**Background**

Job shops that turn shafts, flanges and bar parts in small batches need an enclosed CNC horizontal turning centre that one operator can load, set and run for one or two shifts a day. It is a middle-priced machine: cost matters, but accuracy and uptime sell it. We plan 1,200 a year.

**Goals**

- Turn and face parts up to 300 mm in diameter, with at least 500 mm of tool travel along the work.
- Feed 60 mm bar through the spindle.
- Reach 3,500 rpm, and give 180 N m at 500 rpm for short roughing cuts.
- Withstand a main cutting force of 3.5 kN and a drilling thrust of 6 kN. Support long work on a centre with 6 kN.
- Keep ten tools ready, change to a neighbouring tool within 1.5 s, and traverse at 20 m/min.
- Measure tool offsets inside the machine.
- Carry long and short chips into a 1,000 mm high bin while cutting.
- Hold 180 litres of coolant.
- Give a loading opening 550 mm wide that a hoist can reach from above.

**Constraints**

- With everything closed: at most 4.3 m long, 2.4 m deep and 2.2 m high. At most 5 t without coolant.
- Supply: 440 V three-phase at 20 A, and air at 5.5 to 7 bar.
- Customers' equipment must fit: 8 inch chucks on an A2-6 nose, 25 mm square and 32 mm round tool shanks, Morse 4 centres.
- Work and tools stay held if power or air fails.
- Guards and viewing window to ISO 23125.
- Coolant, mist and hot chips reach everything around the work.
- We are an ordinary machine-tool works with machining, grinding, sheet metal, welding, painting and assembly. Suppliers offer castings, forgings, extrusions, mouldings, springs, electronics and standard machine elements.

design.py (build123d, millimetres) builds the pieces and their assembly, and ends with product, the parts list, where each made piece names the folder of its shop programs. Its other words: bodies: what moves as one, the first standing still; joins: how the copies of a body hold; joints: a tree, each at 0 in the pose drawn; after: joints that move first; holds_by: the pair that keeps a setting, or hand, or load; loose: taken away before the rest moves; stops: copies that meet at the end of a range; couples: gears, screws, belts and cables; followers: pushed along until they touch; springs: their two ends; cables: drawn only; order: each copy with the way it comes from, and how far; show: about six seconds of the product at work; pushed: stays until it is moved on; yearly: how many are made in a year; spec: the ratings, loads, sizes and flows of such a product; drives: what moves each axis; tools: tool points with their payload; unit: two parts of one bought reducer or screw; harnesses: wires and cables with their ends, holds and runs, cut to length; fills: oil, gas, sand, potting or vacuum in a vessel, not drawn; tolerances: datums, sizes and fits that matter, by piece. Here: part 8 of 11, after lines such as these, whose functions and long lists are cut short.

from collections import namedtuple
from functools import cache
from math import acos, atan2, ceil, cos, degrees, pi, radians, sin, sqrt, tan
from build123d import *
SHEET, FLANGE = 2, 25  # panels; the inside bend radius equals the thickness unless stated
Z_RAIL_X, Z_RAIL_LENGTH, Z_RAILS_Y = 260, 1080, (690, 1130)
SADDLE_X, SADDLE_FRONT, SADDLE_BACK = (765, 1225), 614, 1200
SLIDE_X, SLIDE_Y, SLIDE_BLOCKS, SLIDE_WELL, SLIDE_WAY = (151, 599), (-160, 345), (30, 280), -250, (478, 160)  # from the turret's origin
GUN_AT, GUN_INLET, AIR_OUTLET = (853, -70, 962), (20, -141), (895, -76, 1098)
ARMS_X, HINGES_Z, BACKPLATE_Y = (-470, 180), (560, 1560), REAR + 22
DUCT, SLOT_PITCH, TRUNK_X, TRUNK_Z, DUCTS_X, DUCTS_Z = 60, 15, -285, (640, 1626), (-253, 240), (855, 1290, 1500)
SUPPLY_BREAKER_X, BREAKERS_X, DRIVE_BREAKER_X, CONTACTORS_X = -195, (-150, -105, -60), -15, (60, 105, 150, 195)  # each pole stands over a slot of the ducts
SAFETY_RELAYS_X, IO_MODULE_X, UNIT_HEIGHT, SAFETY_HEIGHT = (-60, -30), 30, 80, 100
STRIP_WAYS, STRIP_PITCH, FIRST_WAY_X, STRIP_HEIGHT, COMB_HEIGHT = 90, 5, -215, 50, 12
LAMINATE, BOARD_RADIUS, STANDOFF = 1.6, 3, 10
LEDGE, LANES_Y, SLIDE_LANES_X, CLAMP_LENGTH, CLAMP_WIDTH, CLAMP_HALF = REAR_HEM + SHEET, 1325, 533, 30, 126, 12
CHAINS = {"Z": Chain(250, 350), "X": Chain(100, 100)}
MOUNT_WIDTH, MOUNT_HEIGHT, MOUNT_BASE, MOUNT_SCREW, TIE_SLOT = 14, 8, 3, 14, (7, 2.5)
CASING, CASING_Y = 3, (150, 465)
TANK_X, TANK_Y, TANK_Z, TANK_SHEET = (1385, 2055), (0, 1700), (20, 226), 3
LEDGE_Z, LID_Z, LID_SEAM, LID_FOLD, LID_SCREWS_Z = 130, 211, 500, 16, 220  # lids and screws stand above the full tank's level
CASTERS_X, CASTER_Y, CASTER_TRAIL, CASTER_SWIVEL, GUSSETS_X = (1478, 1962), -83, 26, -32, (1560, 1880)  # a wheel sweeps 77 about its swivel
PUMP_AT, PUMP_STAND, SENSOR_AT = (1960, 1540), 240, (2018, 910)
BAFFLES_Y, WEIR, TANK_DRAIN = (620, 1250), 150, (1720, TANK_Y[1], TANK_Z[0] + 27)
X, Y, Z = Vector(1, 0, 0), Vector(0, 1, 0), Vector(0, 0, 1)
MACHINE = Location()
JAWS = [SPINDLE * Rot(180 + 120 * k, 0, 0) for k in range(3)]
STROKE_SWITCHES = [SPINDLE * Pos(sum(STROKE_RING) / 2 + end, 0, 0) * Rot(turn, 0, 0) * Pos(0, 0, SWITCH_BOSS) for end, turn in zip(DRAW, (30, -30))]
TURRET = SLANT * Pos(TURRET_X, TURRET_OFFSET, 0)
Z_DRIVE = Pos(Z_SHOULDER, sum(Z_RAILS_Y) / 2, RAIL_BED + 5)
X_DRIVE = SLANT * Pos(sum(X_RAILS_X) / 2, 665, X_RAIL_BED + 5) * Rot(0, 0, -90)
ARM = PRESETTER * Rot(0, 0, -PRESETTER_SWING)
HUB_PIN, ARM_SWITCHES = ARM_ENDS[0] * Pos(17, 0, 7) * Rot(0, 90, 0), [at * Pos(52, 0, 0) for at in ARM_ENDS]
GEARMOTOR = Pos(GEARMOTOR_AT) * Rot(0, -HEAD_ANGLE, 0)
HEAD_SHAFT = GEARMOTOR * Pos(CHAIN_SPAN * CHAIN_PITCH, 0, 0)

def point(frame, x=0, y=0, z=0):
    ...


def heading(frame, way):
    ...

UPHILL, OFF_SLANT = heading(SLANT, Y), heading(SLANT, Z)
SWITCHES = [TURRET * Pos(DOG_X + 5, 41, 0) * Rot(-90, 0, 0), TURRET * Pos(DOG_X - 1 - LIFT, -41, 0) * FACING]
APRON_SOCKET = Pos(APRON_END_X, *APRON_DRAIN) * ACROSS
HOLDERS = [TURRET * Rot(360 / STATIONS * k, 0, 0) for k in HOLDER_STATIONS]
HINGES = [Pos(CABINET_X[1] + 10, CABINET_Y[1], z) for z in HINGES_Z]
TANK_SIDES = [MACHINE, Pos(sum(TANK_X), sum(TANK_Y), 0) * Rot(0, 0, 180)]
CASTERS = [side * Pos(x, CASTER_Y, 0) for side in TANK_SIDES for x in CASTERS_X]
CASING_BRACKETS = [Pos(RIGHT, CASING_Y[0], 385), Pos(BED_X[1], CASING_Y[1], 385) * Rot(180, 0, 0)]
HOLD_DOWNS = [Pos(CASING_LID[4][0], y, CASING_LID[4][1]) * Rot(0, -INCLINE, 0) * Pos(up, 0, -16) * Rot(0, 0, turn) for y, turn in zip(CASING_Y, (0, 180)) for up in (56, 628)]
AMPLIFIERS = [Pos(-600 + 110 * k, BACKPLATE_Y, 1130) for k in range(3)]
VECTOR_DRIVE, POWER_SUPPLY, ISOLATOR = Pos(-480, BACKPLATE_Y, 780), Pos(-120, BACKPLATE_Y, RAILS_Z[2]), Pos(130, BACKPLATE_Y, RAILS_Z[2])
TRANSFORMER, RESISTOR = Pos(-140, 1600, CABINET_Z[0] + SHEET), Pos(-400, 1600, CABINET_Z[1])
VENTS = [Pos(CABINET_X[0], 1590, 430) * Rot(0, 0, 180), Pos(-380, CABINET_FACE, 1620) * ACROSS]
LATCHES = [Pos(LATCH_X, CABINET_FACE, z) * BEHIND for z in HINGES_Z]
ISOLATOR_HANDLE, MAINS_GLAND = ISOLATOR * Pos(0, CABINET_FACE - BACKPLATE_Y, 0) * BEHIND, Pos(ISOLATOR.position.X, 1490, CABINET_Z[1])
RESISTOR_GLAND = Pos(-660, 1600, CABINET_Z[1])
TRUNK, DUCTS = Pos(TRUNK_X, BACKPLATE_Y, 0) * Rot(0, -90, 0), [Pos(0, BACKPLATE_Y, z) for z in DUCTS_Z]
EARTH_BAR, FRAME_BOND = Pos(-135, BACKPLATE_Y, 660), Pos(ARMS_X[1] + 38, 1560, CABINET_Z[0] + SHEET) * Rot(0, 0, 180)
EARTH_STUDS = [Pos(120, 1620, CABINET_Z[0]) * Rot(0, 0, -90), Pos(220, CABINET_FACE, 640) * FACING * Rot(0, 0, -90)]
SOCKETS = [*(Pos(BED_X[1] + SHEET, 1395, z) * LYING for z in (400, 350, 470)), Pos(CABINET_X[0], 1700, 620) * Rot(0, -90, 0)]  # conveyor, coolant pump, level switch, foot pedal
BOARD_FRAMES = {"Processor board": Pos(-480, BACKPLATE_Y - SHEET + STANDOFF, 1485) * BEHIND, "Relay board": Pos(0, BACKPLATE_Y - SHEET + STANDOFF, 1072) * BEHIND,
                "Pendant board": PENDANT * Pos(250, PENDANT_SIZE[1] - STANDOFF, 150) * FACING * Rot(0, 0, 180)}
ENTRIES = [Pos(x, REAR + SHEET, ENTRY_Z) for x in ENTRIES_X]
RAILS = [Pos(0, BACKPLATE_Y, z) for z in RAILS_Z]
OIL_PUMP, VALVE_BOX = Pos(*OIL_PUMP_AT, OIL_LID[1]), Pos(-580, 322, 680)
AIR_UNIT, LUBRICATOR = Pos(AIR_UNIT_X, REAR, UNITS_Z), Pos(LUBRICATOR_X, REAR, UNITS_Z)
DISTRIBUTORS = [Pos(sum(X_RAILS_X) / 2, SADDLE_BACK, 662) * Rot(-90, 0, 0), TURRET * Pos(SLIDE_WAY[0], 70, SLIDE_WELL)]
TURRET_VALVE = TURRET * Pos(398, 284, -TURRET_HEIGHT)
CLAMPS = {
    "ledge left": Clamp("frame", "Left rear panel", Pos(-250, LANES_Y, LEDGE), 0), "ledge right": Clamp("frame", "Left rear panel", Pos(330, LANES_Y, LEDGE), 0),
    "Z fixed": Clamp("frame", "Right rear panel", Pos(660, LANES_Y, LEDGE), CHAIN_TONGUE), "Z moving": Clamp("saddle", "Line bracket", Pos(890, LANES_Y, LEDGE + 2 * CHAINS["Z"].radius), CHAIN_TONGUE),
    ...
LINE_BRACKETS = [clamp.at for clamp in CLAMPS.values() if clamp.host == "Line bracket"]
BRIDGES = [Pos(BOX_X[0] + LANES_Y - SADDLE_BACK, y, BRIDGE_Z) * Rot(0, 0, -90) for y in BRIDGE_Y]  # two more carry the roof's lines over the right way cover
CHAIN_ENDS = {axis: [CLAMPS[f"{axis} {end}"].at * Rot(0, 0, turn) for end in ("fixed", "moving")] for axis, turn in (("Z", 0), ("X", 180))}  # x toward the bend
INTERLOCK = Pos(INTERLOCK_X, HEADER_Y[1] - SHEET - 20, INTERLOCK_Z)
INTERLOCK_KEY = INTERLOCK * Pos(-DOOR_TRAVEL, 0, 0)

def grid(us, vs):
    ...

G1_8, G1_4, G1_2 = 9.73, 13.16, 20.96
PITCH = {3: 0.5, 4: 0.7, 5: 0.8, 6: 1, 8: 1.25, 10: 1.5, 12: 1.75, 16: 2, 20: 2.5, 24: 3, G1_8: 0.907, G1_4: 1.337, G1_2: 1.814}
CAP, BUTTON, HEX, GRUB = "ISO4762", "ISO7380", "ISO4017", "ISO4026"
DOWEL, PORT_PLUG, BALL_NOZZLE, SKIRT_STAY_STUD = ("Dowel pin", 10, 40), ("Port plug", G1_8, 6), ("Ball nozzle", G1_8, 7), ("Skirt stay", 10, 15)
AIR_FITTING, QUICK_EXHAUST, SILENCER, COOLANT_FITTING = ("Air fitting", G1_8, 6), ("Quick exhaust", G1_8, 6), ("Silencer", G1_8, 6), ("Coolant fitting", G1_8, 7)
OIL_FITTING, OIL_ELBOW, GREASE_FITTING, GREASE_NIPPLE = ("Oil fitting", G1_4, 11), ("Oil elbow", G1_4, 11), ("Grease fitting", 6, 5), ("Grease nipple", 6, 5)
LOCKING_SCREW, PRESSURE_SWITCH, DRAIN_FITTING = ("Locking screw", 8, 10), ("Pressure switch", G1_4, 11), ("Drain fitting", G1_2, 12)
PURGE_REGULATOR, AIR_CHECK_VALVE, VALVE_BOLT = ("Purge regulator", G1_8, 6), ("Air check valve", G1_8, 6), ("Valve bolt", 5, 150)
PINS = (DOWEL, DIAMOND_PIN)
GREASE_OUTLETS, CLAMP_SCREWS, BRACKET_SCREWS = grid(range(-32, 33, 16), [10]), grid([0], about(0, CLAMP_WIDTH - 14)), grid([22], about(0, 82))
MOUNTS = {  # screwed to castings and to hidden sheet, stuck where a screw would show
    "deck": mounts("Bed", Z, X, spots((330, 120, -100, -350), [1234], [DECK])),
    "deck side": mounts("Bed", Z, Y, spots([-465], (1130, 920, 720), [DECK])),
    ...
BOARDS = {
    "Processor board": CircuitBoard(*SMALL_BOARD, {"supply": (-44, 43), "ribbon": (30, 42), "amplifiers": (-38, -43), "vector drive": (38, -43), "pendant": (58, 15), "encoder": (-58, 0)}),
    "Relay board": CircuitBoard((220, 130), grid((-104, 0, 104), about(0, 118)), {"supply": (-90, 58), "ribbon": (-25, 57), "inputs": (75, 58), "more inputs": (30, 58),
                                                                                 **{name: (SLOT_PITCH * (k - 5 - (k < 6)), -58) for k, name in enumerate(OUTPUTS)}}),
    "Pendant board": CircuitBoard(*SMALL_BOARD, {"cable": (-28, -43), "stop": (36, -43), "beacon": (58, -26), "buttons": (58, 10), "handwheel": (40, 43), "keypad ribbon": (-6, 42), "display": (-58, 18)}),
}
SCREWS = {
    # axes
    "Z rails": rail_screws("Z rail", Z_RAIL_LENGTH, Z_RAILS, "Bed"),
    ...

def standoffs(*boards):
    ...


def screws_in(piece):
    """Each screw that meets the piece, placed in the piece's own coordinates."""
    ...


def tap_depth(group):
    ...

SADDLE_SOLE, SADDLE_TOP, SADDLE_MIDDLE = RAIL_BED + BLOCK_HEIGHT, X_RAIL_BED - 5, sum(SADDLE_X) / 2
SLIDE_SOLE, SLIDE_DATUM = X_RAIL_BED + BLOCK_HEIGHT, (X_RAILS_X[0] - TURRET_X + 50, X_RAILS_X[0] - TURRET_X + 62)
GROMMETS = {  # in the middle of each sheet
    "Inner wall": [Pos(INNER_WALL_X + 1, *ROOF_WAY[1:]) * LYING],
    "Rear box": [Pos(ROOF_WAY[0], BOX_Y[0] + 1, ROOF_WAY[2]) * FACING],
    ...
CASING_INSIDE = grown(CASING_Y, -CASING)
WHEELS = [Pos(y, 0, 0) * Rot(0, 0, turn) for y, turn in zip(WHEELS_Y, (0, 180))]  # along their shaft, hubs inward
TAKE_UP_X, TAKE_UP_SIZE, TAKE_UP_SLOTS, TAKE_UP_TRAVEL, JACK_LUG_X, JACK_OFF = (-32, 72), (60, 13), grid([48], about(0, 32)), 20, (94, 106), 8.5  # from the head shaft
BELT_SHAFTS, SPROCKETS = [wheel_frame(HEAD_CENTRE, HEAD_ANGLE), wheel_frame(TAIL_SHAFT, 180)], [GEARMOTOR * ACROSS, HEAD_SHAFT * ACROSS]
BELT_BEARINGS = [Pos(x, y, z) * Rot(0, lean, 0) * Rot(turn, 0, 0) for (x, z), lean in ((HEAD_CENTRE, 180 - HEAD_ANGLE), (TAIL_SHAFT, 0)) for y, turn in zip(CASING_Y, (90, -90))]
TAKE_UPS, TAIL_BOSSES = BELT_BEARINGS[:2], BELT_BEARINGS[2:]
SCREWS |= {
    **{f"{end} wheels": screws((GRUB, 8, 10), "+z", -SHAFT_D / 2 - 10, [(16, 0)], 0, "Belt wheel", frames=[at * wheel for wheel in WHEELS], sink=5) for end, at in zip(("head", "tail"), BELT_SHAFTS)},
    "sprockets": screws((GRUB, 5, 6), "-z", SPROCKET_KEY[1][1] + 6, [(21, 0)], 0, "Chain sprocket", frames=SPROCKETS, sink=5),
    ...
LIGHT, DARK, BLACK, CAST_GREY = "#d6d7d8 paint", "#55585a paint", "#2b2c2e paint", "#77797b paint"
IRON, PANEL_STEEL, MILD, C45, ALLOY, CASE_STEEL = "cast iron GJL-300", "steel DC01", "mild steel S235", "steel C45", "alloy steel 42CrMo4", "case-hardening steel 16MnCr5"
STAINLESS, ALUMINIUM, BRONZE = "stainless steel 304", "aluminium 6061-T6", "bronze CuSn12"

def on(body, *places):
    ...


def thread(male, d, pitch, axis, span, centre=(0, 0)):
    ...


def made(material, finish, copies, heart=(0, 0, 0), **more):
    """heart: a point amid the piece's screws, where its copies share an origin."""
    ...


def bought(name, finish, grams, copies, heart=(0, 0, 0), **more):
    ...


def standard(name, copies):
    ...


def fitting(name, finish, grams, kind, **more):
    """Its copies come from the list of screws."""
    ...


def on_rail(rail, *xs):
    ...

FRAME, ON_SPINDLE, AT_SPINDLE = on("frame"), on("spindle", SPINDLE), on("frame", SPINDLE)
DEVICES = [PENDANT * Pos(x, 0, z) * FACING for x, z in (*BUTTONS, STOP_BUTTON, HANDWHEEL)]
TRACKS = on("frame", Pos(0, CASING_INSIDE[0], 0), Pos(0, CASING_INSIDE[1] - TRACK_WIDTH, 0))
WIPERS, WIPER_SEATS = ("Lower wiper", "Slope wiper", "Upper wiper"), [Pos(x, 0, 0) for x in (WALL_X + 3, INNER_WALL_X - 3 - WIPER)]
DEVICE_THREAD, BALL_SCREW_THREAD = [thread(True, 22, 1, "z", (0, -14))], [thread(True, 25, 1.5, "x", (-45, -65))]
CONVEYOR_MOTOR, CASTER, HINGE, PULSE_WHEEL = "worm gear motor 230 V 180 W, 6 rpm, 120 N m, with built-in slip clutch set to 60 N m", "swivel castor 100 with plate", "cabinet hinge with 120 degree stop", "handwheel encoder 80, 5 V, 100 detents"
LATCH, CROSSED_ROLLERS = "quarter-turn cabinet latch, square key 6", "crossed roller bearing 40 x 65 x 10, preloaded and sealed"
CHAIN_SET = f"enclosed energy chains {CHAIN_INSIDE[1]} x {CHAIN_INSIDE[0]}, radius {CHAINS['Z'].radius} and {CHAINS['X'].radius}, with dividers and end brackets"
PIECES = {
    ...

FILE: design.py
    "Air gun": bought("air blow gun G1/8 with long nozzle", "#3a3b3d plastic", 160, on("frame", Pos(GUN_AT)), material="acetal (POM)"),
    # cabinet
    "Cabinet arm": made(MILD, DARK, on("frame", *[Pos(x, 0, 0) for x in ARMS_X])),
    "Cabinet": made(PANEL_STEEL, LIGHT, FRAME),
    "Cabinet floor": made(PANEL_STEEL, LIGHT, FRAME),
    "Cabinet roof": made(PANEL_STEEL, LIGHT, FRAME),
    "Cabinet door": made(PANEL_STEEL, LIGHT, on("cabinet door")),
    "Door gasket": bought("self-adhesive foam sealing strip 14 x 32", "black rubber", 350, on("cabinet door"), material="foam"),
    "Latch body": bought(LATCH, "chrome", 70, on("cabinet door", *LATCHES), threads=[thread(True, 22, 1, "z", (-SHEET, 8))]),
    "Latch cam": bought(LATCH, "zinc steel", 50, on("lower latch", LATCHES[0]) + on("upper latch", LATCHES[1])),
    "Isolator handle": bought("lockable door-coupling rotary handle, 22 hole", "#d0342c plastic", 120, on("cabinet door", ISOLATOR_HANDLE), material="PA6"),
    "Hinge fixed leaf": bought(HINGE, "black paint", 120, on("frame", *HINGES)),
    "Hinge door leaf": bought(HINGE, "black paint", 50, on("cabinet door", *HINGES)),
    "Backplate": made("galvanised steel DX51D", "zinc steel", FRAME),
    "Vector drive": bought("vector drive 230 V 15 kW", "#3a3b3d plastic", 14000, on("frame", VECTOR_DRIVE)),
    "Servo amplifier": bought("servo amplifier 325 V 30 A", "#3a3b3d plastic", 2800, on("frame", *AMPLIFIERS)),
    "Power supply": bought("power supply 230 V to 24 V 240 W", "aluminium", 1000, on("frame", POWER_SUPPLY)),
    "Isolator": bought("lockable main breaker, three poles and earth terminal, 440 V 20 A, slow for transformers", "black plastic", 1500, on("frame", ISOLATOR)),
    "Transformer": bought("three-phase autotransformer 440 V to 230 V 14 kVA, losses 230 W", "blackened steel", 62000, on("frame", TRANSFORMER)),
    "Mounting rail": bought("DIN rail 35 x 7.5 x 460", "zinc steel", 160, on("frame", *RAILS)),
    "Input module": bought("RS-485 module 24 V 2 W: eight inputs, one analogue input, two relay outputs", "#b4b5b6 plastic", 150, on_rail(RAILS[2], IO_MODULE_X), material="PA6"),
    "Circuit breaker": bought("circuit breaker, three poles, 40 A frame with plug-in electronic trip block", "white plastic", 330, on_rail(RAILS[1], *BREAKERS_X, SUPPLY_BREAKER_X, DRIVE_BREAKER_X), material="PA6"),  # blocks for 6, 3.2, 1, 3 and 40 A
    "Contactor": bought("contactor, three poles and a mirror contact, 40 A, coil 24 V", "#b4b5b6 plastic", 450, on_rail(RAILS[1], *CONTACTORS_X), material="PA6"),
    "Safety relay": bought("two-channel safety relay 24 V, two contacts 8 A", "#d6c22a plastic", 200, on_rail(RAILS[2], *SAFETY_RELAYS_X), material="PA6"),
    "Terminal strip": bought("terminal strip, 90 ways 500 V 24 A: through terminals, earth terminals, bridged 0 V terminals, and fuse terminals for every 24 V feed and output", "#b4b5b6 plastic", 950, on_rail(RAILS[0], FIRST_WAY_X + STRIP_PITCH * (STRIP_WAYS - 1) / 2), material="PA6"),
    "Comb busbar": bought("plug-in comb busbar with feed terminal, three poles, 63 A", "#b4b5b6 plastic", 160, on("frame", RAILS[1]), material="copper"),
    "Drive entry": bought("split cable entry frame with strain relief and screen clamps, eight ways", "black plastic", 180, on("frame", ENTRIES[0]), material="PA6"),
    "Cable entry": bought("split cable entry frame with strain relief, twelve ways", "black plastic", 180, on("frame", ENTRIES[1]), material="PA6"),
    "Filter fan": bought("filter fan 24 V 20 W, 230 m3/h", "#b4b5b6 plastic", 2000, on("frame", VENTS[0]), material="ABS"),
    "Exit filter": bought("exit filter 323", "#b4b5b6 plastic", 800, on("cabinet door", VENTS[1]), material="ABS"),
    "Braking resistor": bought("braking resistor 6 ohm in cage, with thermal cut-out", "zinc steel", 4200, on("frame", RESISTOR)),
    "Cable gland": bought("cable gland G1/2 for cable 7 to 13, IP68, with sealing ring", "grey plastic", 12, on("frame", MAINS_GLAND, RESISTOR_GLAND), material="PA6", threads=[thread(True, G1_2, PITCH[G1_2], "z", (0, -10))]),
    "Panel socket": bought("round socket M23 with quick lock, four poles, 630 V 16 A", "zinc steel", 50, on("frame", *SOCKETS), threads=DEVICE_THREAD),
    "Socket cap": bought("push-on dust cap for round socket M23", "black plastic", 5, on("frame", SOCKETS[3]), material="PA6"),
    "Wire duct": bought("slotted wiring duct 60 x 60 x 494", "grey plastic", 220, on("frame", *DUCTS), material="PVC"),
    "Trunk duct": bought("slotted wiring duct 60 x 60 x 986", "grey plastic", 440, on("frame", TRUNK), material="PVC"),
    "Duct lid": bought("wiring duct lid 60 x 492", "grey plastic", 70, on("frame", *DUCTS, *[TRUNK * Pos(z - x, 0, 0) for z, x in zip(TRUNK_Z, DUCTS_X)]), material="PVC"),
    "Earth bar": bought("earth bar, seven ways, 16 mm2", "brass", 400, on("frame", EARTH_BAR), material="brass"),
    "Earth stud": standard("STUD M6x16", on("frame", EARTH_STUDS[0]) + on("cabinet door", EARTH_STUDS[1])),
    "Board standoff": standard(f"STANDOFF M3x{STANDOFF}", on("frame", *standoffs("Processor board", "Relay board")) + on("pendant", *standoffs("Pendant board"))),
    **{name: made("FR4", "green plastic", on(body, BOARD_FRAMES[name])) for name, body in zip(BOARDS, ("frame", "frame", "pendant"))},
    # services
    "Floor pan": made(PANEL_STEEL, DARK, FRAME),
    "Grommet": bought("rubber grommet for a 32 hole in 2 mm sheet", "black rubber", 4, on("frame", *[at for places in GROMMETS.values() for at in places]), material="rubber NBR"),
    "Air unit": bought("air service unit G3/8 with dump valve, filter, regulator and pressure switch 24 V", "aluminium", 1400, on("frame", AIR_UNIT)),
    "Lubricator": bought("grease pump 24 V 30 W, 0.7 l", "#b4b5b6 plastic", 1800, on("frame", LUBRICATOR)),
    "Grease distributor": bought("metering grease distributor, five outlets", "brass", 380, list(zip(("saddle", "cross slide"), DISTRIBUTORS))),
    "Grease fitting": fitting("tube fitting M6 for tube 4", "brass", 4, GREASE_FITTING, material="brass"),
    "Grease nipple": fitting("grease nipple DIN 71412 M6", "zinc steel", 3, GREASE_NIPPLE),
    "Air fitting": fitting("push-in fitting G1/8 for tube 8", "brass", 14, AIR_FITTING, material="brass"),
    "Purge regulator": fitting("preset in-line air regulator G1/8, 1 bar, with orifice 0.8, for tube 8", "brass", 45, PURGE_REGULATOR, material="brass"),
    "Air check valve": fitting("push-in check valve G1/8 for tube 8", "brass", 22, AIR_CHECK_VALVE, material="brass"),
    "Silencer": fitting("sintered silencer G1/8", "bronze", 8, SILENCER, material="brass"),
    "Line clamp": made("acetal (POM)", "black plastic", [(clamp.body, clamp.at * Pos(0, 0, clamp.tongue + CLAMP_HALF) * Rot(0, turn, 0)) for clamp in CLAMPS.values() for turn in (180, 0)], heart=(0, 0, CLAMP_HALF)),
    "Line bracket": made(MILD, "zinc steel", on("saddle", *LINE_BRACKETS) + on("frame", *BRIDGES), heart=(0, (SADDLE_BACK - LANES_Y) / 2, 0)),
    "Z chain": bought(CHAIN_SET, "black plastic", 1700, on("frame", CHAIN_ENDS["Z"][0]), material="PA6"),
    "X chain": bought(CHAIN_SET, "black plastic", 850, on("saddle", CHAIN_ENDS["X"][0]), material="PA6"),
    "Chain end": bought(CHAIN_SET, "black plastic", 150, on("saddle", CHAIN_ENDS["Z"][1]) + on("cross slide", CHAIN_ENDS["X"][1]), material="PA6"),
    "Tie mount": bought("cable tie mount with acrylic adhesive and a hole for a screw M5", "black plastic", 3, [(row.body, at) for row in MOUNTS.values() for at in row.places], heart=(MOUNT_SCREW, 0, 0), material="PA6"),
    "Valve box": bought("distribution box, twelve sockets M12, trunk M23, 24 V 4 A a socket, IP67, with its stand", "#3a3b3d plastic", 900, on("frame", VALVE_BOX), material="PA6"),
    "Turret valve": bought("5/2 solenoid valve G1/8, 24 V 3 W, spring return, with a junction of three sockets M12", "aluminium", 280, on("cross slide", TURRET_VALVE)),
    "Door interlock": bought("guard locking switch 24 V, socket M12 of eight poles", "#d0342c plastic", 380, on("frame", INTERLOCK)),
    "Interlock key": bought("cranked key for guard locking switch", "stainless steel", 170, on("door", INTERLOCK_KEY)),
    # conveyor
    "Conveyor side": made(MILD, DARK, on("frame", Pos(0, CASING_Y[0], 0), Pos(0, CASING_INSIDE[1], 0))),
    "Conveyor floor": made(MILD, DARK, FRAME),
    "Conveyor lid": made(MILD, DARK, FRAME),
    "Hold down": made(C45, "blackened steel", on("frame", *HOLD_DOWNS)),
    "Carrying track": made(MILD, DARK, TRACKS),
    "Cover track": made(MILD, DARK, TRACKS),
    "Tail bar": made(MILD, DARK, FRAME),
    "Drive guide": made(MILD, DARK, on("frame", GEARMOTOR)),
    "Return track": made(MILD, "blackened steel", TRACKS),
    "Return rail": made(MILD, DARK, TRACKS),
    "Discharge hood": made(MILD, DARK, FRAME),
    "Drip tray": made(MILD, DARK, FRAME),
    "Lifting eye": made(MILD, DARK, on("frame", *[Pos(2535, y, 1573) for y in (CASING_Y[0] - 6, CASING_Y[1])])),
    "Conveyor bracket": made(MILD, DARK, on("frame", *CASING_BRACKETS)),
    "Bearing boss": made(MILD, DARK, on("frame", *TAIL_BOSSES)),
    "Bearing cap": bought("pressed steel dust cap 60", "zinc steel", 35, on("frame", *TAIL_BOSSES)),
    "Take up block": made(MILD, "zinc steel", on("frame", *TAKE_UPS)),
    "Jack lug": made(MILD, DARK, on("frame", *TAKE_UPS)),
    "Belt bearing outer": standard("BEARING 6004", on("frame", *[at * Pos(0, 0, 1) for at in BELT_BEARINGS])),
    "Belt bearing inner": standard("BEARING 6004", [(body, at * Pos(0, 0, 1)) for body, at in zip(["head shaft"] * 2 + ["tail shaft"] * 2, BELT_BEARINGS)]),
    "Head shaft": made(C45, "steel", on("head shaft", BELT_SHAFTS[0])),
    "Tail shaft": made(C45, "steel", on("tail shaft", BELT_SHAFTS[1])),
    "Belt wheel": made(C45, "blackened steel", [(body, at * wheel) for body, at in zip(("head shaft", "tail shaft"), BELT_SHAFTS) for wheel in WHEELS]),
    "Wheel key": bought("parallel key 8 x 7 x 28", "steel", 12, on("head shaft", *[BELT_SHAFTS[0] * wheel for wheel in WHEELS])),
    "Hinged belt": bought("hinged steel belt on conveyor chain C2062H, pitch 38.1, rollers 22.23, 305 wide", "blackened steel", 52000, FRAME),
    "Drive plate": made(MILD, DARK, on("frame", GEARMOTOR)),
    "Chain cover": made(MILD, DARK, on("frame", GEARMOTOR)),
    "Conveyor gearmotor": bought(CONVEYOR_MOTOR, "#3a3b3d paint", 7800, on("frame", GEARMOTOR)),
    "Conveyor motor shell": bought(CONVEYOR_MOTOR, "aluminium", 400, on("frame", GEARMOTOR)),
    "Conveyor motor shaft": bought(CONVEYOR_MOTOR, "steel", 1100, on("conveyor drive", SPROCKETS[0])),
    "Chain sprocket": made(C45, "blackened steel", list(zip(("conveyor drive", "head shaft"), SPROCKETS))),
    "Sprocket key": bought("parallel key 6 x 6 x 20", "steel", 5, list(zip(("conveyor drive", "head shaft"), SPROCKETS))),
    "Drive chain": bought("roller chain 08B, 40 links", "blackened steel", 350, on("frame", GEARMOTOR)),
    # tank
    "Tank trough": made(MILD, DARK, on("tank")),
    "Tank end": made(MILD, DARK, on("tank", Pos(TANK_X[0] - TANK_SHEET, 0, 0), Pos(TANK_X[1], 0, 0))),
    "Tank ledge": made(MILD, DARK, on("tank", *TANK_SIDES), heart=(sum(TANK_X) / 2, 0, LEDGE_Z)),
    "Tank gusset": made(MILD, DARK, on("tank", *[side * Pos(x, 0, z) * Rot(0, turn, 0) for side in TANK_SIDES for z, turn in ((LEDGE_Z, 0), (LEDGE_Z - TANK_SHEET, 180)) for x in GUSSETS_X])),
    "Tank baffle": made(MILD, DARK, on("tank", *[Pos(0, y, 0) for y in BAFFLES_Y])),
    "Drain socket": bought("weld socket G1/2", DARK, 85, on("tank", Pos(TANK_DRAIN)) + on("frame", APRON_SOCKET), material=MILD),
    "Filter basket": bought("filter basket 128 x 175, 200 um", "stainless steel", 380, on("tank", Pos(*PUMP_AT, LID_Z + SHEET)), material=STAINLESS),
    "Hose coupling": fitting("quick coupling G1/2 for 14 hose", "brass", 190, SCREWS["pump coupling"].kind, material="brass"),
    "Tank rib": made(MILD, DARK, on("tank", Pos(TANK_X[1] + TANK_SHEET, 0, 188))),
    "Tank handle": made(MILD, DARK, on("tank", Pos(TANK_X[1], TANK_Y[1], TANK_Z[1] + 2))),
    "Tank screen": made(MILD, DARK, on("tank")),
    "Tank lid": made(MILD, DARK, on("tank")),
    "Pump stand": made(MILD, DARK, on("tank")),
    "Coolant pump": bought("immersion coolant pump 230 V 750 W, 45 l/min at 2 bar", "black paint", 15000, on("tank", Pos(*PUMP_AT, PUMP_STAND))),
    "Level sensor": bought("float level sensor 24 V", DARK, 400, on("tank", Pos(*SENSOR_AT, LID_Z + SHEET))),
    "Caster fork": bought(CASTER, "zinc steel", 600, on("tank", *CASTERS)),
    "Caster wheel": bought(CASTER, "#4a4b4d plastic", 350, on("tank", *[at * Rot(0, 0, CASTER_SWIVEL) for at in CASTERS]), material="PA6"),
    "Nut": standard("ISO4032 M8", on("frame", *[at * Pos(JACK_LUG_X[0], 0, JACK_OFF) * Rot(0, -90, 0) for at in TAKE_UPS])),
    # wiring
    "Chain bracket": made(MILD, "zinc steel", on("saddle")),
}


def screw_name(kind):
    names = {CAP: "Cap screw", BUTTON: "Button screw", HEX: "Hexagon bolt", GRUB: "Set screw"}
    return f"{names[kind[0]]} M{kind[1]}x{kind[2]}" if kind[0] in names else kind[0]


def list_screws():
    """Enters each screw as a copy on the body of the piece that it goes into, and gives the copies' names by group."""
    names = {}
    for label, group in SCREWS.items():
        bolted = group.pieces[-1] == "Nut"
        host = PIECES[group.pieces[-2 if bolted else -1]]
        entry = PIECES.setdefault(screw_name(group.kind), standard("{} M{}x{}".format(*group.kind), []))
        for place in group.places:
            body, _ = min(host.copies, key=lambda copy: (point(copy[1], *host.heart) - place.position).length)
            entry.copies.append((body, place * Pos(0, 0, -DOWEL[2]) if group.kind in PINS else place))
            names.setdefault(label, []).append(f"{screw_name(group.kind)}-{len(entry.copies)}")
            if bolted:
                PIECES["Nut"].copies.append((body, place * Pos(0, 0, -group.grip) * Rot(180, 0, 0)))
                names.setdefault(f"{label} nuts", []).append(f"Nut-{len(PIECES['Nut'].copies)}")
    return names


SCREW_COPIES = list_screws()


def placed(piece, shape):
    return [place * shape for _, place in PIECES[piece].copies]


def copies(piece, *numbers):
    return [f"{piece}-{k}" for k in numbers or range(1, len(PIECES[piece].copies) + 1)]


def entry(piece):
    """The piece as the product lists it; a bought unit names its tapped holes."""
    listed = dict(PIECES[piece].entry)
    if "bought" not in listed:
        return {"folder": piece.lower().replace(" ", "_"), **listed}
    tapped = [{"male": False, "d": group.kind[1], "pitch": PITCH[group.kind[1]], "from": point(at, z=-group.grip), "to": point(at, z=-tap_depth(group))} for group, at in screws_in(piece) if piece == group.pieces[-1] and "grams" in listed]
    return {**listed, "threads": listed.get("threads", []) + tapped} if tapped else listed


def joined(how, first, second):
    """Copy to copy where both have as many, else each to each."""
    a, b = copies(first), copies(second)
    return [[*pair, how] for pair in (zip(a, b) if len(a) == len(b) else grid(a, b))]


def mount_copies(label):
    rows = [name for name, row in MOUNTS.items() for _ in row.places]
    return [name for name, row in zip(copies("Tie mount"), rows) if row == label]


def dowel_joins():
    """Each pin is pressed into the piece under the joint."""
    return [[pin, copies(group.pieces[-1])[label.startswith("X nut")], "press"] for label, group in SCREWS.items() if group.kind in PINS for pin in SCREW_COPIES[label]]


# ---------------------------------------------------------------- order of assembly
def put(way, travel, *what, then=()):
    """One step: pieces (all their copies), single copies or a group come from `way`; `then` are further moves outward."""
    step = {"put": [name for item in what for name in (copies(item) if item in PIECES else [item])]}
    return [{**step, "path": [Vector(way) * travel, *then]} if then else {**step, "from": way, "travel": travel}]


def each(way, travel, *pieces):
    return [step for piece in pieces for name in copies(piece) for step in put(way, travel, name)]


def start(*what):
    return [{"put": put(Z, 0, *what)[0]["put"]}]


def fasten(*labels, then=(), nuts_then=lambda k: ()):
    steps = []
    for label in labels:
        ways, group = {}, SCREWS[label]
        for name, place in zip(SCREW_COPIES[label], group.places):
            ways.setdefault(tuple(round(v, 6) for v in heading(place, Z)), []).append(name)
        for way, names in ways.items():
            steps += put(way, group.kind[2] + group.sink + 3, *names, then=then)
        for k, nut in enumerate(SCREW_COPIES.get(f"{label} nuts", [])):
            steps += put(heading(group.places[k], -Z), 15, nut, then=nuts_then(k))
    return steps


def aside(name, steps, way, travel, *then):
    return [{"group": name, "steps": steps}] + put(way, travel, "@" + name, then=then)


def with_grommets(piece):
    """Starts a panel's group."""
    hosts = [(host, at) for host, places in GROMMETS.items() for at in places]
    return start(piece) + [step for name, (host, at) in zip(copies("Grommet"), hosts) if host == piece for step in put(heading(at, -Z), 10, name)] + mounts_on(piece)


def wiper_order(way, k):
    return [step for piece in WIPERS for step in put(way, 30, f"{piece}-{k}")]


def feed_drive_order(axis, k, drive):
    along, up = heading(drive, X), heading(drive, Z)
    screw = (start(f"{axis} ball screw", f"{axis} ball nut") + put(-along, 700, f"Nut housing-{k}") + fasten(f"{axis} nut", f"{axis} nut grease", f"{axis} nut dowel", f"{axis} nut diamond")
             + put(-along, 120, f"Fixed support-{k}", f"Support race-{k}") + put(along, 50, f"Far support-{k}") + put(-along, 50, f"Shaft coupling-{k}"))
    servo = start(f"Servo mount-{k}") + put(-along, 80, f"{axis} servo case", f"{axis} servo shaft") + fasten(f"{axis} servo")
    steps = put(up, 100, *copies("Stop block", 2 * k - 1, 2 * k)) + fasten(f"{axis} stops") + put(along, 20, f"Buffer-{2 * k - 1}") + put(-along, 20, f"Buffer-{2 * k}")
    steps += fasten(f"{axis} support dowel", f"{axis} support diamond") + aside(f"{axis} screw", screw, up, 300) + fasten(f"{axis} fixed support", f"{axis} far support")
    return steps + aside(f"{axis} servo", servo, -along, 53, 300 * up) + fasten(f"{axis} mount", f"{axis} coupling")


def clamp_half(name, upper):
    return f"Line clamp-{2 * list(CLAMPS).index(name) + 1 + upper}"


def open_clamps(*names):
    return [step for name in names for step in put(heading(CLAMPS[name].at, Z), 20, clamp_half(name, 0))]


def shut_clamps(*names):
    return [step for name in names for step in put(heading(CLAMPS[name].at, Z), 20, clamp_half(name, 1)) + fasten(f"{name} clamp")]


def chain_order(axis):
    return [{"put": [f"{axis} chain-1", f"Chain end-{1 + list(CHAINS).index(axis)}"], "in_place": "threaded"}] + open_clamps(f"{axis} fixed", f"{axis} moving")


def mounts_on(piece, travel=15, then=()):
    return [step for label, row in MOUNTS.items() if row.host == piece for step in put(heading(row.places[0], Z), travel, *mount_copies(label), then=then) + (fasten(f"{label} mounts") if row.screwed else [])]

def axes_order():
    steps = start("Bed") + put(Z, 200, "Levelling screw") + put(-Z, 50, "Levelling nut") + put(-Z, 30, "Levelling pad") + fasten("skirt stay stud") + mounts_on("Bed")
    steps += put(Z, 300, "Z rail", "Tailstock rail") + fasten("Z rails", "tailstock rails") + put(Z, 20, "Rail strip") + put(-Y, 20, "Rail guard") + fasten("rail guards")
    steps += put(X, 650, *copies("Guide block", 1, 2, 3, 4, 9, 10, 11, 12)) + fasten("Z block grease", "tailstock grease") + feed_drive_order("Z", 1, Z_DRIVE)
    steps += put(Z, 300, "Saddle") + fasten("Z blocks", "Z nut housing") + fasten("left rear Z block", "right rear Z block", then=[200 * Y]) + put(OFF_SLANT, 100, "X rail") + fasten("X rails")
    steps += put(UPHILL, 500, *copies("Guide block", 5, 6, 7, 8)) + fasten("X block grease") + feed_drive_order("X", 2, X_DRIVE) + put(-Y, 100, "Saddle nose cover") + fasten("nose cover")
    steps += put(OFF_SLANT, 200, "Cross slide") + fasten("X blocks", "X nut housing") + put(-UPHILL, 50, "Slide apron") + fasten("slide apron")
    steps += put(Y, 40, "Grease distributor-1", *copies("Line bracket", 1, 2, 3), "Chain bracket") + put(OFF_SLANT, 40, "Grease distributor-2", "Turret valve") + fasten("saddle distributor", "line brackets", "chain bracket", "slide distributor", "turret valve")
    return steps + fasten("valve inlet", "valve outlets", "silencers") + mounts_on("Saddle") + mounts_on("Cross slide") + chain_order("X") + open_clamps("return", "riser")


def turret_order():
    disc = start("Turret disc") + put(X, 60, "Turret shaft") + fasten("turret disc") + put(X, 450, "Coupling ring-1") + fasten("moving ring", "moving ring dowels") + put(-X, 40, "Disc cap") + fasten("disc cap", "disc nozzles", "station plugs")
    motor = start("Index motor case", "Index motor shaft") + put(OFF_SLANT, 60, "Pinion key") + put(-X, 60, "Turret pinion") + fasten("turret pinion")
    plunger = start("Coolant plunger") + put(X, 10, copies("Coolant ring")[-1])
    feed = start("Coolant block") + put(-X, 40, "Plunger spring") + aside("plunger", plunger, -X, 30) + fasten("plunger") + put(UPHILL, 20, "Coolant seal-1")
    cylinder = start("Turret cylinder") + aside("rear bush", start("Rear bush") + put(X, 20, "Rear bush seal"), -X, 40) + put(X, 80, "Dowel pin-1") + put(-X, 10, "Coolant seal-2")
    piston = start("Turret piston") + put(X, 30, "Piston seal", "Piston bore seal")
    cap = start("Turret cylinder cap") + put(-X, 20, "Cap seal") + put(X, 20, "Tail seal")
    steps = start("Turret housing") + aside("front bush", start("Front bush") + put(-X, 20, "Front bush seal"), -X, 130) + put(-X, 80, "Coupling ring-2") + fasten("fixed ring", "fixed ring dowels") + put(-X, 30, "Coupling seal")
    steps += aside("coolant feed", feed, -UPHILL, 40) + fasten("coolant block") + aside("disc", disc, -X, 450)
    steps += put(OFF_SLANT, 20, "Turret key") + put(X, 200, "Turret gear") + fasten("turret gear", "grease plug") + aside("turret cylinder", cylinder, X, 150) + fasten("turret cylinder", "cylinder dowels")
    steps += put(X, 130, "Clamp spring", "Thrust bearing-1") + aside("turret piston", piston, X, 110) + put(X, 80, "Thrust bearing-2") + put(X, 80, "Turret locknut")
    steps += aside("cylinder cap", cap, X, 80) + fasten("cylinder cap", "clamp port", "unclamp port", "coolant inlet") + put(X, 40, "Switch bracket") + fasten("switch bracket")
    for k, at in enumerate(SWITCHES, 1):
        steps += put(heading(at, Z), 30, f"Clamp switch-{k}") + put(heading(at, -Z), 14, f"Switch nut-{k}", then=[60 * X])
    steps += put(X, 40, "Switch dog") + fasten("switch dog") + aside("index motor", motor, X, 150) + fasten("index motor")
    steps = aside("turret", steps, OFF_SLANT, 300) + fasten("turret housing", "housing dowels") + shut_clamps("X moving", "X fixed", "return", "riser")
    steps += aside("turret cover", start("Turret cover") + put(X, 20, "Turret cover end"), X, 250) + fasten("turret cover top", "turret cover front")
    for k, at in enumerate(HOLDERS, 1):
        steps += aside(f"holder {k}", start(f"Boring holder-{k}") + put(heading(at, Y), 30, f"Dowel pin-{k + 1}", f"Coolant ring-{k}"), heading(at, -Y), 40)
    return steps + fasten("holders", "holder nozzles") + put(-X, 100, "Drill chuck", "Boring bar") + fasten("holder tools") + put(-X, 50, "Turning tool") + put(-X, 50, "Tool gib") + put(-X, 50, "Tool clamp") + fasten("tool clamps")


def headstock_order():
    spindle = start("Spindle") + put(X, 30, "Drive button") + fasten("drive button") + put(-X, 700, "Spindle front cap")
    for k in (1, 2, 3):
        spindle += put(-X, 650, f"Front bearing inner-{k}", f"Front bearing outer-{k}") + put(-X, 650, "Inner spacer", "Outer spacer") * (k == 2)
    spindle += put(-X, 550, "Front locknut")
    for k in (1, 2):
        spindle += put(-X, 250, f"Rear bearing inner-{k}", f"Rear bearing outer-{k}")
    head = start("Headstock") + mounts_on("Headstock") + aside("spindle", spindle, X, 650) + fasten("front cap") + put(-X, 180, "Spindle rear cap") + fasten("rear cap")
    head += aside("encoder", start("Spindle spacer") + put(-X, 20, "Encoder ring"), -X, 180) + put(-X, 160, "Encoder head") + fasten("encoder head")
    head += put(Z, 150, "Spindle key") + put(-X, 150, "Spindle pulley") + put(-X, 80, "Rear locknut") + put(-X, 60, "Cylinder adapter") + fasten("adapter", "air purge")
    motor = start("Spindle motor case", "Spindle motor shaft") + put(-Z, 50, "Motor plate") + fasten("spindle motor") + put(Z, 17, "Motor nut") + put(Z, 200, "Motor key") + put(-X, 100, "Motor pulley") + fasten("motor pulley")
    cylinder = start("Chuck cylinder body", "Chuck cylinder piston", "Rotary union") + put(X, 50, "Drawtube")
    steps = aside("headstock", head, Z, 300) + fasten("headstock", "headstock dowels", "headstock plug") + aside("spindle motor", motor, Z, 300) + [{"put": ["Spindle belt-1"], "in_place": "wound"}]
    jack = start(*SCREW_COPIES["jack"]) + put(Y, 80, "Jack nut") + put(Y, 70, "Jack block")
    steps += aside("jack", jack, Z, 60) + fasten("jack block", "motor plate")
    steps += aside("chuck cylinder", cylinder, -X, 750) + fasten("chuck cylinder") + put(X, 60, "Chuck plate")
    for k, at in enumerate(STROKE_SWITCHES, len(SWITCHES) + 1):
        steps += put(heading(at, Z), 30, f"Clamp switch-{k}")
    steps += put(X, 60, "Chuck body", "Chuck wedge", "Master jaw") + fasten("chuck")
    for name, at in zip(copies("Jaw nut"), JAWS):
        steps += put(heading(at, Y), 70, name)
    return steps + put(X, 30, "Top jaw") + fasten("top jaws")


def tailstock_order():
    cylinder = start("Tailstock cylinder", "Tailstock rod") + put(Y, 20, "Position sensor") + fasten("position sensor")
    steps = aside("tailstock cylinder", cylinder, X, 400) + fasten("tailstock cylinder", "tailstock cylinder foot") + aside("cylinder cover", start("Cylinder cover") + put(X, 20, "Cylinder end shield"), Z, 100) + fasten("cylinder cover")
    steps += put(Z, 100, "Tailstock base") + fasten("tailstock blocks") + fasten("tailstock rod", then=[-40 * X, 400 * Z])
    steps += aside("tailstock", start("Tailstock body") + put(-X, 160, "Quill") + fasten("quill"), -Y, 400) + fasten("tailstock body", "tailstock dowels")
    return steps + fasten("tailstock ports")


def power_pack_order():
    manifold = start("Manifold") + fasten("pressure switches", "thrust switch", "gallery plug", "cross plugs", "A ports", "B ports", "manifold inlet", "manifold return")
    manifold += put(Z, 30, "Reducing valve") + fasten("gauge ports") + each(Z, 30, "Holding valve", "Throttle valve") + put(Z, 30, "Directional valve") + fasten("chuck valves", "tailstock valves")
    bolts = SCREW_COPIES["oil pump"]
    lid = start("Oil tank lid") + put(Z, 250, "Oil pump") + put(Z, 28, *bolts[:2], then=[150 * Y]) + put(Z, 28, *bolts[2:], then=[-400 * Y])
    lid += fasten("strainer", "pump outlet", "filler", "drain return") + aside("manifold", manifold, Z, 300) + fasten("manifold")
    lid += put(-Z, 20, "Return filter") + mounts_on("Oil tank lid") + put(Z, 350, "Valve box") + fasten("valve box", then=[100 * Z, -200 * X])
    steps = start("Oil tank") + put(Z, 350, "Oil baffle") + put(X, 20, "Oil tank back") + put(-X, 20, "Oil tank front") + fasten("sight glass", "drain plug") + put(Z, 20, "Lid gasket") + aside("oil lid", lid, Z, 350) + fasten("oil lid")
    steps += each(-X, 30, "Clean out gasket", "Clean out cover") + fasten("clean-out")
    return aside("power pack", steps, -X, 100) + fasten("oil tank")


def way_cover_order():
    steps = put(OFF_SLANT, 300, "Slide hood") + fasten("hood left", "hood right")
    steps += aside("left way cover", start("Left way cover") + put(X, 20, "Saddle cheek-1") + put(X, 20, "Cheek wiper-1"), -X, 15) + fasten("left cheek")
    steps += aside("cover stay", start("Cover stay") + put(X, 20, *copies("Cover slide", 1, 2)) + fasten("left cover slides"), Y, 700) + fasten("cover stay")
    steps += aside("right way cover", start("Right way cover") + put(-X, 20, "Saddle cheek-2") + put(-X, 20, "Cheek wiper-2"), X, 500) + fasten("right cheek")
    steps += put(Z, 300, "Saddle panel") + fasten("saddle panel left", "saddle panel right") + put(-Y, 20, "Slide wiper") + fasten("slide wiper", "saddle panel holes")
    return steps + put(Z, 220, "Oil cooler") + fasten("oil cooler")


def enclosure_order():
    bulkhead = start("Bulkhead") + mounts_on("Bulkhead") + put(X, 20, "Wall ring") + fasten("wall ring", "option holes") + put(X, 20, "Wiper frame-1") + fasten("left wiper") + wiper_order(X, 1) + put(X, 30, "Probe dock") + fasten("probe dock")
    arm = start("Presetter hub") + put(heading(ARM, X), 30, "Presetter arm") + put(heading(ARM, Z), 30, "Touch probe") + fasten("probe") + put(heading(ARM * HUB_PIN, Z), 20, "Stop pin-1")
    presetter = (start("Presetter housing") + put(-X, 30, "Presetter plate") + fasten("presetter housing") + put(heading(ARM, Z), 120, "Presetter motor case", "Presetter motor shaft")
                 + fasten("presetter motor") + put(heading(ARM, Z), 30, "Arm bearing inner", "Arm bearing outer") + put(heading(ARM, Z), 40, *copies("Stop pin", 2, 3), "Arm switch")
                 + aside("presetter arm", arm, heading(ARM, Z), 40) + fasten("presetter hub"))
    skirt = start("Skirt") + mounts_on("Skirt") + put(Y, 50, "Gauge bracket") + fasten("gauge bracket") + put(-Y, 60, "Pressure gauge") + put(Y, 20, *copies("Small back nut", 1, 2)) + put(Y, 20, "Gauge union")
    wall = with_grommets("Inner wall") + put(-X, 20, "Wiper frame-2") + fasten("right wiper") + wiper_order(-X, 2) + put(-X, 20, *copies("Cover slide", 3, 4)) + fasten("right cover slides")
    wall += put(X, 30, *copies("Line bracket", 4, 5)) + fasten("bridges") + mounts_on("Line bracket")
    apron = start("Chip apron") + put(Z, 200, "Apron end") + put(-X, 30, "Drain socket-2", "Apron gasket") + fasten("apron drain")
    steps = aside("bulkhead", bulkhead, X, 200, -1200 * Y) + fasten("bulkhead foot") + aside("chip apron", apron, -Y, 200) + fasten("apron end", "apron end rear") + put(-X, 20, "Small nut-5") + put(-Y, 20, "Sill seal") + put(X, 50, "Bed gutter") + fasten("bed gutter")
    steps += aside("skirt", skirt, -Y, 250) + fasten("skirt", "skirt stay")
    steps += aside("sill", start("Sill") + put(X, 30, "Sill end") + put(Y, 20, "Sill spout") + put(Y, 30, "Left front panel") + fasten("left front panel"), -Y, 200) + fasten("sill", "bulkhead edge")
    steps += aside("presetter", presetter, X, 200) + fasten("presetter foot", then=[200 * X, 100 * Z, -600 * Y]) + fasten("presetter plate")
    steps += put(X, 100, "Box bracket") + fasten("box brackets", then=[45 * Y, 900 * X])
    steps += aside("rear pan", start("Rear pan") + put(X, 30, *copies("Panel socket", 1, 2, 3)) + put(-X, 30, *copies("Ring nut", 10, 11, 12)), X, 900)
    steps += put(Y, 100, "Cabinet arm") + fasten("cabinet arms") + aside("left rear panel", with_grommets("Left rear panel"), Y, 600) + fasten("left rear panel") + aside("right rear panel", with_grommets("Right rear panel"), Y, 300) + fasten("right rear panel", "rear pan back") + fasten("rear seam", then=[-40 * Y, 1400 * Z])
    steps += put(Y, 50, "Air unit", "Lubricator") + fasten("air unit", "air outlets", "purge outlet", "lubricator") + put(-X, 300, "Floor pan") + fasten("floor pan back")
    steps += chain_order("Z") + open_clamps("ledge left", "ledge right") + shut_clamps("Z moving", "Z fixed", "ledge right", "ledge left") + cabinet_order()
    steps += aside("inner wall", wall, X, 550) + fasten("inner wall foot", "inner wall rear", "rear pan side")
    box = with_grommets("Rear box") + put(-Z, 20, "Box floor") + mounts_on("Box floor") + put(-X, 30, "Cover guide") + fasten("cover guide") + put(Y, 30, "Hose elbow") + put(-Y, 20, "Large back nut-1")
    steps += aside("rear box", box, X, 550) + fasten("rear box front", "rear box back") + put(-Z, 15, "Chip pan", then=[-30 * Y]) + fasten("chip pan")
    front = with_grommets("Right front panel") + put(-X, 30, "Conveyor shroud") + fasten("shroud", "side option holes") + put(X, 30, "Side hatch") + fasten("hatch")
    steps += aside("right front panel", front, Z, 1500) + fasten("right front panel", "right side")
    steps += aside("left side panel", with_grommets("Left side panel"), -X, 250) + fasten("floor pan side", "left side skirt", "left side front", "left side rear") + put(-Z, 50, "Union stay") + fasten("union stay", "union", "union ports", "union drain", "collector drain")
    steps += put(-X, 60, "Oil hatch") + fasten("oil hatch")
    steps += aside("end cover", start("End cover") + put(X, 300, "Bar guide") + put(-Z, 30, "End cover floor"), -X, 250) + fasten("end cover")
    steps += put(Z, 100, "Low roof") + fasten("low roof front", "low roof side", "low roof flange")
    steps += put(Z, 150, "Rear roof") + fasten("rear roof back left", "rear roof back right", "rear roof left", "rear roof middle", "rear roof right", "cover stay top")
    steps += aside("header", with_grommets("Header beam") + put(-Y, 150, "Door interlock") + fasten("interlock", "header holes"), -Y, 5, 200 * Z) + fasten("header floor", "header back")
    steps += aside("right roof", with_grommets("Right roof") + put(-Z, 50, "Work lamp") + fasten("work lamp"), Z, 150) + fasten("right roof front") + fasten("roof seam", then=[-300 * Y, -100 * Z, -800 * X, 400 * Z])
    return steps + put(Z, 150, "Box cap") + fasten("box cap front", "box cap end") + put(Z, 100, "Cable duct") + fasten("cable duct")


def door_order():
    door = start("Door") + put(Y, 500, "Window stud") + put(-Y, 30, "Door handle") + fasten("handle") + put(Y, 500, "Window seal-1") + put(Y, 500, "Window pane")
    door += aside("door liner", start("Door liner") + put(Y, 30, "Liner standoff") + put(-Y, 30, "Window seal-2"), Y, 500) + fasten("door liner", "window") + put(-Z, 50, "Door shoe") + fasten("door shoes")
    door += put(Y, 60, "Roller block", "Door wiper") + put(-Y, 20, "Sill roller")
    track = start("Door hanger") + put(Y, 20, "Door roller", "Interlock key") + fasten("interlock key") + put(X, 800, "Door track") + aside("left post", start("Track post-1") + put(X, 20, "Buffer-5"), -X, 40)
    track += aside("right post", start("Track post-2") + put(-X, 20, "Buffer-6"), X, 40) + fasten("track left", "track right")
    steps = aside("door", door, -X, 1150) + put(-X, 20, "Sill plug")
    return steps + aside("door track", track, Z, 200) + fasten("track posts", "hanger") + put(Z, 150, "Header cover") + fasten("header cover")


def pendant_order():
    face = start("Pendant face") + put(Y, 40, "Display") + put(Y, 40, "Keypad") + fasten("display", "keypad") + put(-Y, 20, "Stop collar")
    face += put(-Y, 50, "Start button", "Halt button", "Emergency stop") + put(-Y, 50, "Handwheel body", "Handwheel dial") + put(Y, 50, *copies("Ring nut")[:len(DEVICES)])
    steps = start("Pendant case") + mounts_on("Pendant case", then=[30 * X, -100 * Y]) + put(Y, 15, *PENDANT_STANDOFFS) + put(-Y, 100, "Pendant board") + fasten("pendant board")
    steps += put(Z, 50, "Beacon") + put(-Z, 40, "Ring nut-7") + put(X, 30, "Switch strip") + fasten("switch strip", "pendant stop")
    steps += put(X, 30, "Clipboard") + fasten("clipboard") + put(-Y, 30, "Paper clip") + fasten("paper clip")
    steps += put(-Z, 20, "Friction washer-1") + put(-Z, 30, "Pendant shelf") + put(-Z, 100, "Pendant pivot-1") + put(X, 20, "Air elbow") + put(-X, 12, "Small back nut-3")
    steps += put(Z, 20, "Friction washer-2") + aside("pendant post", start("Pendant post") + put(-X, 40, "Post side"), Z, 30) + put(Z, 30, "Pendant pivot-2")
    steps += put(Z, 15, "Pivot nut-1", "Small nut-1") + put(-Z, 15, "Pivot nut-2")
    steps = aside("pendant", steps, -Y, 100) + fasten("pendant post", "post side") + fasten("pendant shelf", then=[50 * Y, -400 * X, -400 * Y])
    return steps + aside("pendant face", face, -Y, 60) + fasten("pendant face") + put(-Y, 30, "Gun peg") + put(Y, 15, "Small nut-2") + aside("air gun", start("Air gun") + fasten("gun inlet"), Z, 2, -150 * Y)


RAIL_UNITS, TOP_RAIL_UNITS = [*copies("Circuit breaker"), *copies("Contactor")], [*copies("Safety relay"), "Input module-1", "Power supply-1", "Isolator-1"]
BACKPLATE_STANDOFFS, PENDANT_STANDOFFS = copies("Board standoff")[:-4], copies("Board standoff")[-4:]


def earth_order(k):
    way = heading(EARTH_STUDS[k - 1], Z)
    return put(-way, 20, f"Earth stud-{k}") + put(way, 20, f"Small nut-{k + 2}")


def cabinet_order():
    plate = start("Backplate") + put(-Y, 15, *BACKPLATE_STANDOFFS) + put(Y, 50, "Vector drive", "Servo amplifier") + fasten("vector drive", "amplifiers")
    plate += put(Y, 20, "Mounting rail") + fasten("mounting rails") + [step for unit in (*RAIL_UNITS, *TOP_RAIL_UNITS, "Terminal strip") for step in put(Y, 30, unit)] + put(-Z, 20, "Comb busbar") + put(Y, 30, "Processor board", "Relay board") + fasten("processor board", "relay board")
    plate += put(Y, 100, "Wire duct", "Trunk duct", "Earth bar") + fasten("ducts", "trunk", "earth bar") + mounts_on("Backplate")
    shell = start("Cabinet") + put(-Z, 30, "Cabinet floor") + put(Z, 30, "Cabinet roof") + earth_order(1) + put(-X, 120, "Filter fan") + put(Z, 30, "Braking resistor", "Cable gland") + fasten("filter fan", "resistor")
    shell += put(-Z, 20, *copies("Large back nut", 2, 3)) + put(-X, 30, "Panel socket-4") + put(X, 30, "Ring nut-13") + put(-X, 20, "Socket cap") + mounts_on("Cabinet", 30, [400 * Y]) + mounts_on("Cabinet floor", 30, [400 * Y])
    steps = aside("cabinet", shell, Y, 400) + fasten("cabinet floor", then=[30 * Z, 400 * Y]) + fasten("cabinet back", then=[-30 * Z, 400 * Y]) + fasten("frame bond")
    steps += aside("backplate", plate, Y, 400) + fasten("backplate") + put(Y, 400, "Drive entry", "Cable entry") + fasten("drive entry", "cable entry")
    return steps + put(Z, 30, "Transformer", then=[300 * Y]) + fasten("transformer", then=[275 * Z, 400 * Y]) + put(Y, 20, "Duct lid")


def cabinet_door_order():
    door = start("Cabinet door") + earth_order(2) + put(-Y, 30, "Door gasket") + put(Y, 50, "Exit filter") + fasten("exit filter")
    for k in (1, 2):
        door += put(-Y, 30, f"Latch body-{k}", f"Latch cam-{k}") + put(Y, 20, f"Ring nut-{7 + k}")
    steps = aside("cabinet door", door, X, 16, 100 * Y) + put(Y, 50, "Isolator handle") + fasten("isolator handle")
    return steps + put(X, 30, "Hinge fixed leaf-1", "Hinge door leaf-1") + put(X, 30, "Hinge fixed leaf-2", "Hinge door leaf-2") + fasten("fixed leaves", "door leaves")


def conveyor_order():
    steps = start("Conveyor side-1") + put(Y, 30, "Carrying track-1", "Cover track-1", "Return rail-1") + put(Y, 30, "Conveyor floor") + put(Z, 30, "Tail bar") + put(Y, 350, "Conveyor lid") + put(Y, 350, "Return track-1", *copies("Hold down", 1, 2)) + fasten("track front") + put(-Y, 13, *SCREW_COPIES["hold downs"][:4])
    head = start("Head shaft") + put(heading(HEAD_SHAFT, Z), 20, "Wheel key") + put(-Y, 150, "Belt wheel-1") + put(Y, 100, "Belt wheel-2") + fasten("head wheels")
    tail = start("Tail shaft") + put(-Y, 150, "Belt wheel-3") + put(Y, 100, "Belt wheel-4") + fasten("tail wheels")
    side = start("Conveyor side-2") + put(-Y, 30, "Carrying track-2", "Cover track-2", "Return rail-2") + put(-Y, 30, "Return track-2", *copies("Hold down", 3, 4)) + fasten("track rear") + put(Y, 13, *SCREW_COPIES["hold downs"][4:])
    steps += put(-Y, 30, "Bearing boss-1", "Jack lug-1", "Lifting eye-1", "Drive guide") + aside("head shaft", head, Y, 400) + aside("tail shaft", tail, Y, 400) + aside("conveyor rear side", side, Y, 60)
    steps += put(Y, 30, "Bearing boss-2", "Jack lug-2", "Lifting eye-2") + put(-Z, 80, "Drip tray") + mounts_on("Conveyor side") + mounts_on("Conveyor floor")
    steps += put(heading(GEARMOTOR, X), 10, *copies("Nut", 1, 2)) + fasten("belt jacks") + put(-Y, 50, "Take up block-1") + put(Y, 30, "Take up block-2") + fasten("take-ups")
    for k, at in enumerate(BELT_BEARINGS, 1):
        steps += put(heading(at, Z), 60, f"Belt bearing outer-{k}", f"Belt bearing inner-{k}")
    steps += put(-Y, 30, "Bearing cap-1") + put(Y, 30, "Bearing cap-2")
    steps += [{"put": ["Hinged belt-1"], "in_place": "threaded"}] + put(-Z, 60, "Discharge hood") + fasten("hood front", "hood rear")
    drive = start("Drive plate") + put(-Y, 30, "Chain cover") + fasten("chain cover") + put(-Y, 50, "Conveyor gearmotor", "Conveyor motor shell", "Conveyor motor shaft") + fasten("gearmotor")
    drive += put(heading(GEARMOTOR, Z), 14, "Sprocket key-1") + put(Y, 50, "Chain sprocket-1") + put(heading(GEARMOTOR, Z), 14, SCREW_COPIES["sprockets"][0])
    steps += put(heading(GEARMOTOR, Z), 14, "Sprocket key-2") + put(-Y, 40, "Chain sprocket-2") + put(heading(GEARMOTOR, Z), 14, SCREW_COPIES["sprockets"][1])
    steps += aside("conveyor drive", drive, heading(GEARMOTOR, Z), 14, -60 * Y) + fasten("drive plate") + [{"put": ["Drive chain-1"], "in_place": "threaded"}]
    return aside("conveyor", steps, X, 2200) + fasten("conveyor tail", then=[250 * X, 250 * Z, -600 * Y]) + put(X, 60, "Conveyor bracket") + fasten("casing brackets", "front bracket", "rear bracket")


def tank_order():
    gussets = copies("Tank gusset")
    steps = start("Tank trough") + put(-X, 30, "Tank end-1") + put(X, 30, "Tank end-2") + put(-Y, 160, "Tank ledge-1") + put(Y, 160, "Tank ledge-2")
    steps += put(Z, 120, *gussets[0:2], *gussets[4:6]) + put(-Z, 120, *gussets[2:4], *gussets[6:8]) + put(X, 20, "Tank rib") + put(Z, 20, "Tank handle")
    steps += put(Z, 250, "Tank baffle") + put(Y, 200, "Drain socket-1") + fasten("tank drain")
    steps += put(Z, 60, "Tank screen") + aside("tank lid", start("Tank lid") + mounts_on("Tank lid") + put(Z, 50, "Pump stand") + put(Z, 250, "Filter basket") + put(Z, 300, "Coolant pump") + fasten("pump", nuts_then=lambda k: [-420 * X, 100 * Z]), Z, 300) + fasten("front lid right", "front lid left", "rear lid right", "rear lid left")
    for k in range(1, len(CASTERS) + 1):
        steps += put(-Z, 120, f"Caster fork-{k}", f"Caster wheel-{k}")
    steps += fasten("casters", nuts_then=lambda k: [heading(CASTERS[k // 4], X) * (32 if k % 4 > 1 else -32), heading(CASTERS[k // 4], -Y) * 150]) + put(Z, 200, "Level sensor") + fasten("level sensor", "pump coupling")
    return aside("tank", steps, X, 1500)


ORDER = axes_order() + tailstock_order() + power_pack_order() + turret_order() + headstock_order() + way_cover_order() + enclosure_order() + door_order() + pendant_order() + cabinet_door_order() + conveyor_order() + tank_order()


# ---------------------------------------------------------------- oil hoses and grease tubes
HOSE, GREASE_TUBE = "black rubber", "white plastic"
UNDER_SADDLE, UNDER_SLIDE = SADDLE_SOLE - 4, SLIDE_SOLE - 4


def line(d, finish, *legs, radius=5):
    """Each leg is a body and the corners on it; the line hangs free from one leg to the next. radius: of its bends, in diameters."""
    through = []
    for body, *corners in legs:
        spots = [Vector(corner) for corner in corners]
        for k, (a, b) in enumerate(zip(spots, spots[1:])):
            way, bend = (b - a).normalized(), min(radius * d, 0.45 * (b - a).length)
            through += [[body, a + way * (bend if k else 0), way], [body, b - way * (bend if k < len(spots) - 2 else 0), way]]
    return {"d": d, "finish": finish, "through": through}


def run(first, *moves, frame=MACHINE):
    """Corners from the first one on; each move gives the coordinates that change."""
    corners = [dict(zip("xyz", first))]
    for move in moves:
        corners.append({**corners[-1], **move})
    return [point(frame, **corner) for corner in corners]


def to(**coordinates):
    """One move of a run."""
    return coordinates


def onward(corners, *moves, frame=MACHINE):
    """Carries a run on from its last corner."""
    return corners[:-1] + run(point(frame.inverse(), *corners[-1]), *moves, frame=frame)


def from_fitting(label, k=0, reach=30):
    """The mouth of a fitting, and a point `reach` ahead of it."""
    kind, place = SCREWS[label].kind, SCREWS[label].places[k]
    if kind == OIL_ELBOW:
        return [point(place, 38, 0, 10), point(place, 38 + reach, 0, 10)]
    length = {AIR_FITTING: 21, AIR_CHECK_VALVE: 28, PURGE_REGULATOR: 50, DRAIN_FITTING: 32, PRESSURE_SWITCH: 54, QUICK_EXHAUST: 46, COOLANT_FITTING: 34, OIL_FITTING: 38, GREASE_FITTING: 12}[kind]
    return [point(place, z=length), point(place, z=length + reach)]


def grease_lines():
    """Each distributor meters to four blocks and a ball nut."""
    saddle, slide = DISTRIBUTORS
    outlet = lambda at, k: [point(at, GREASE_OUTLETS[k][0], y, 10) for y in (28, 42)]
    tube = lambda body, corners, label, k: line(4, GREASE_TUBE, (body, *corners, *from_fitting(label, k, 14)[::-1]))
    lines = []
    for k, way, x in ((0, 0, 906), (1, 1, 912), (2, 4, 1079), (3, 3, 1073)):
        lines.append(tube("saddle", onward(outlet(saddle, way), to(z=UNDER_SADDLE), to(x=x, y=1185), to(y=Z_RAILS_Y[k % 2] + 25)), "Z block grease", k))
    lines.append(tube("saddle", onward(outlet(saddle, 2), to(z=UNDER_SADDLE), to(x=1030, y=1185), to(y=970)), "Z nut grease", 0))
    for k, (label, port, *moves) in enumerate((("X block grease", 0, to(y=186), to(x=272), to(y=99)), ("X block grease", 2, to(y=192), to(x=250)), ("X nut grease", 0, to(y=64)), ("X block grease", 1, to(y=99)), ("X block grease", 3, to(y=200)))):
        down = onward(outlet(slide, k), to(x=SLIDE_WAY[0] + 6 * (k - 2), y=SLIDE_WAY[1]), to(z=UNDER_SLIDE), *moves, frame=TURRET)
        lines.append(tube("cross slide", down, label, port))
    return lines
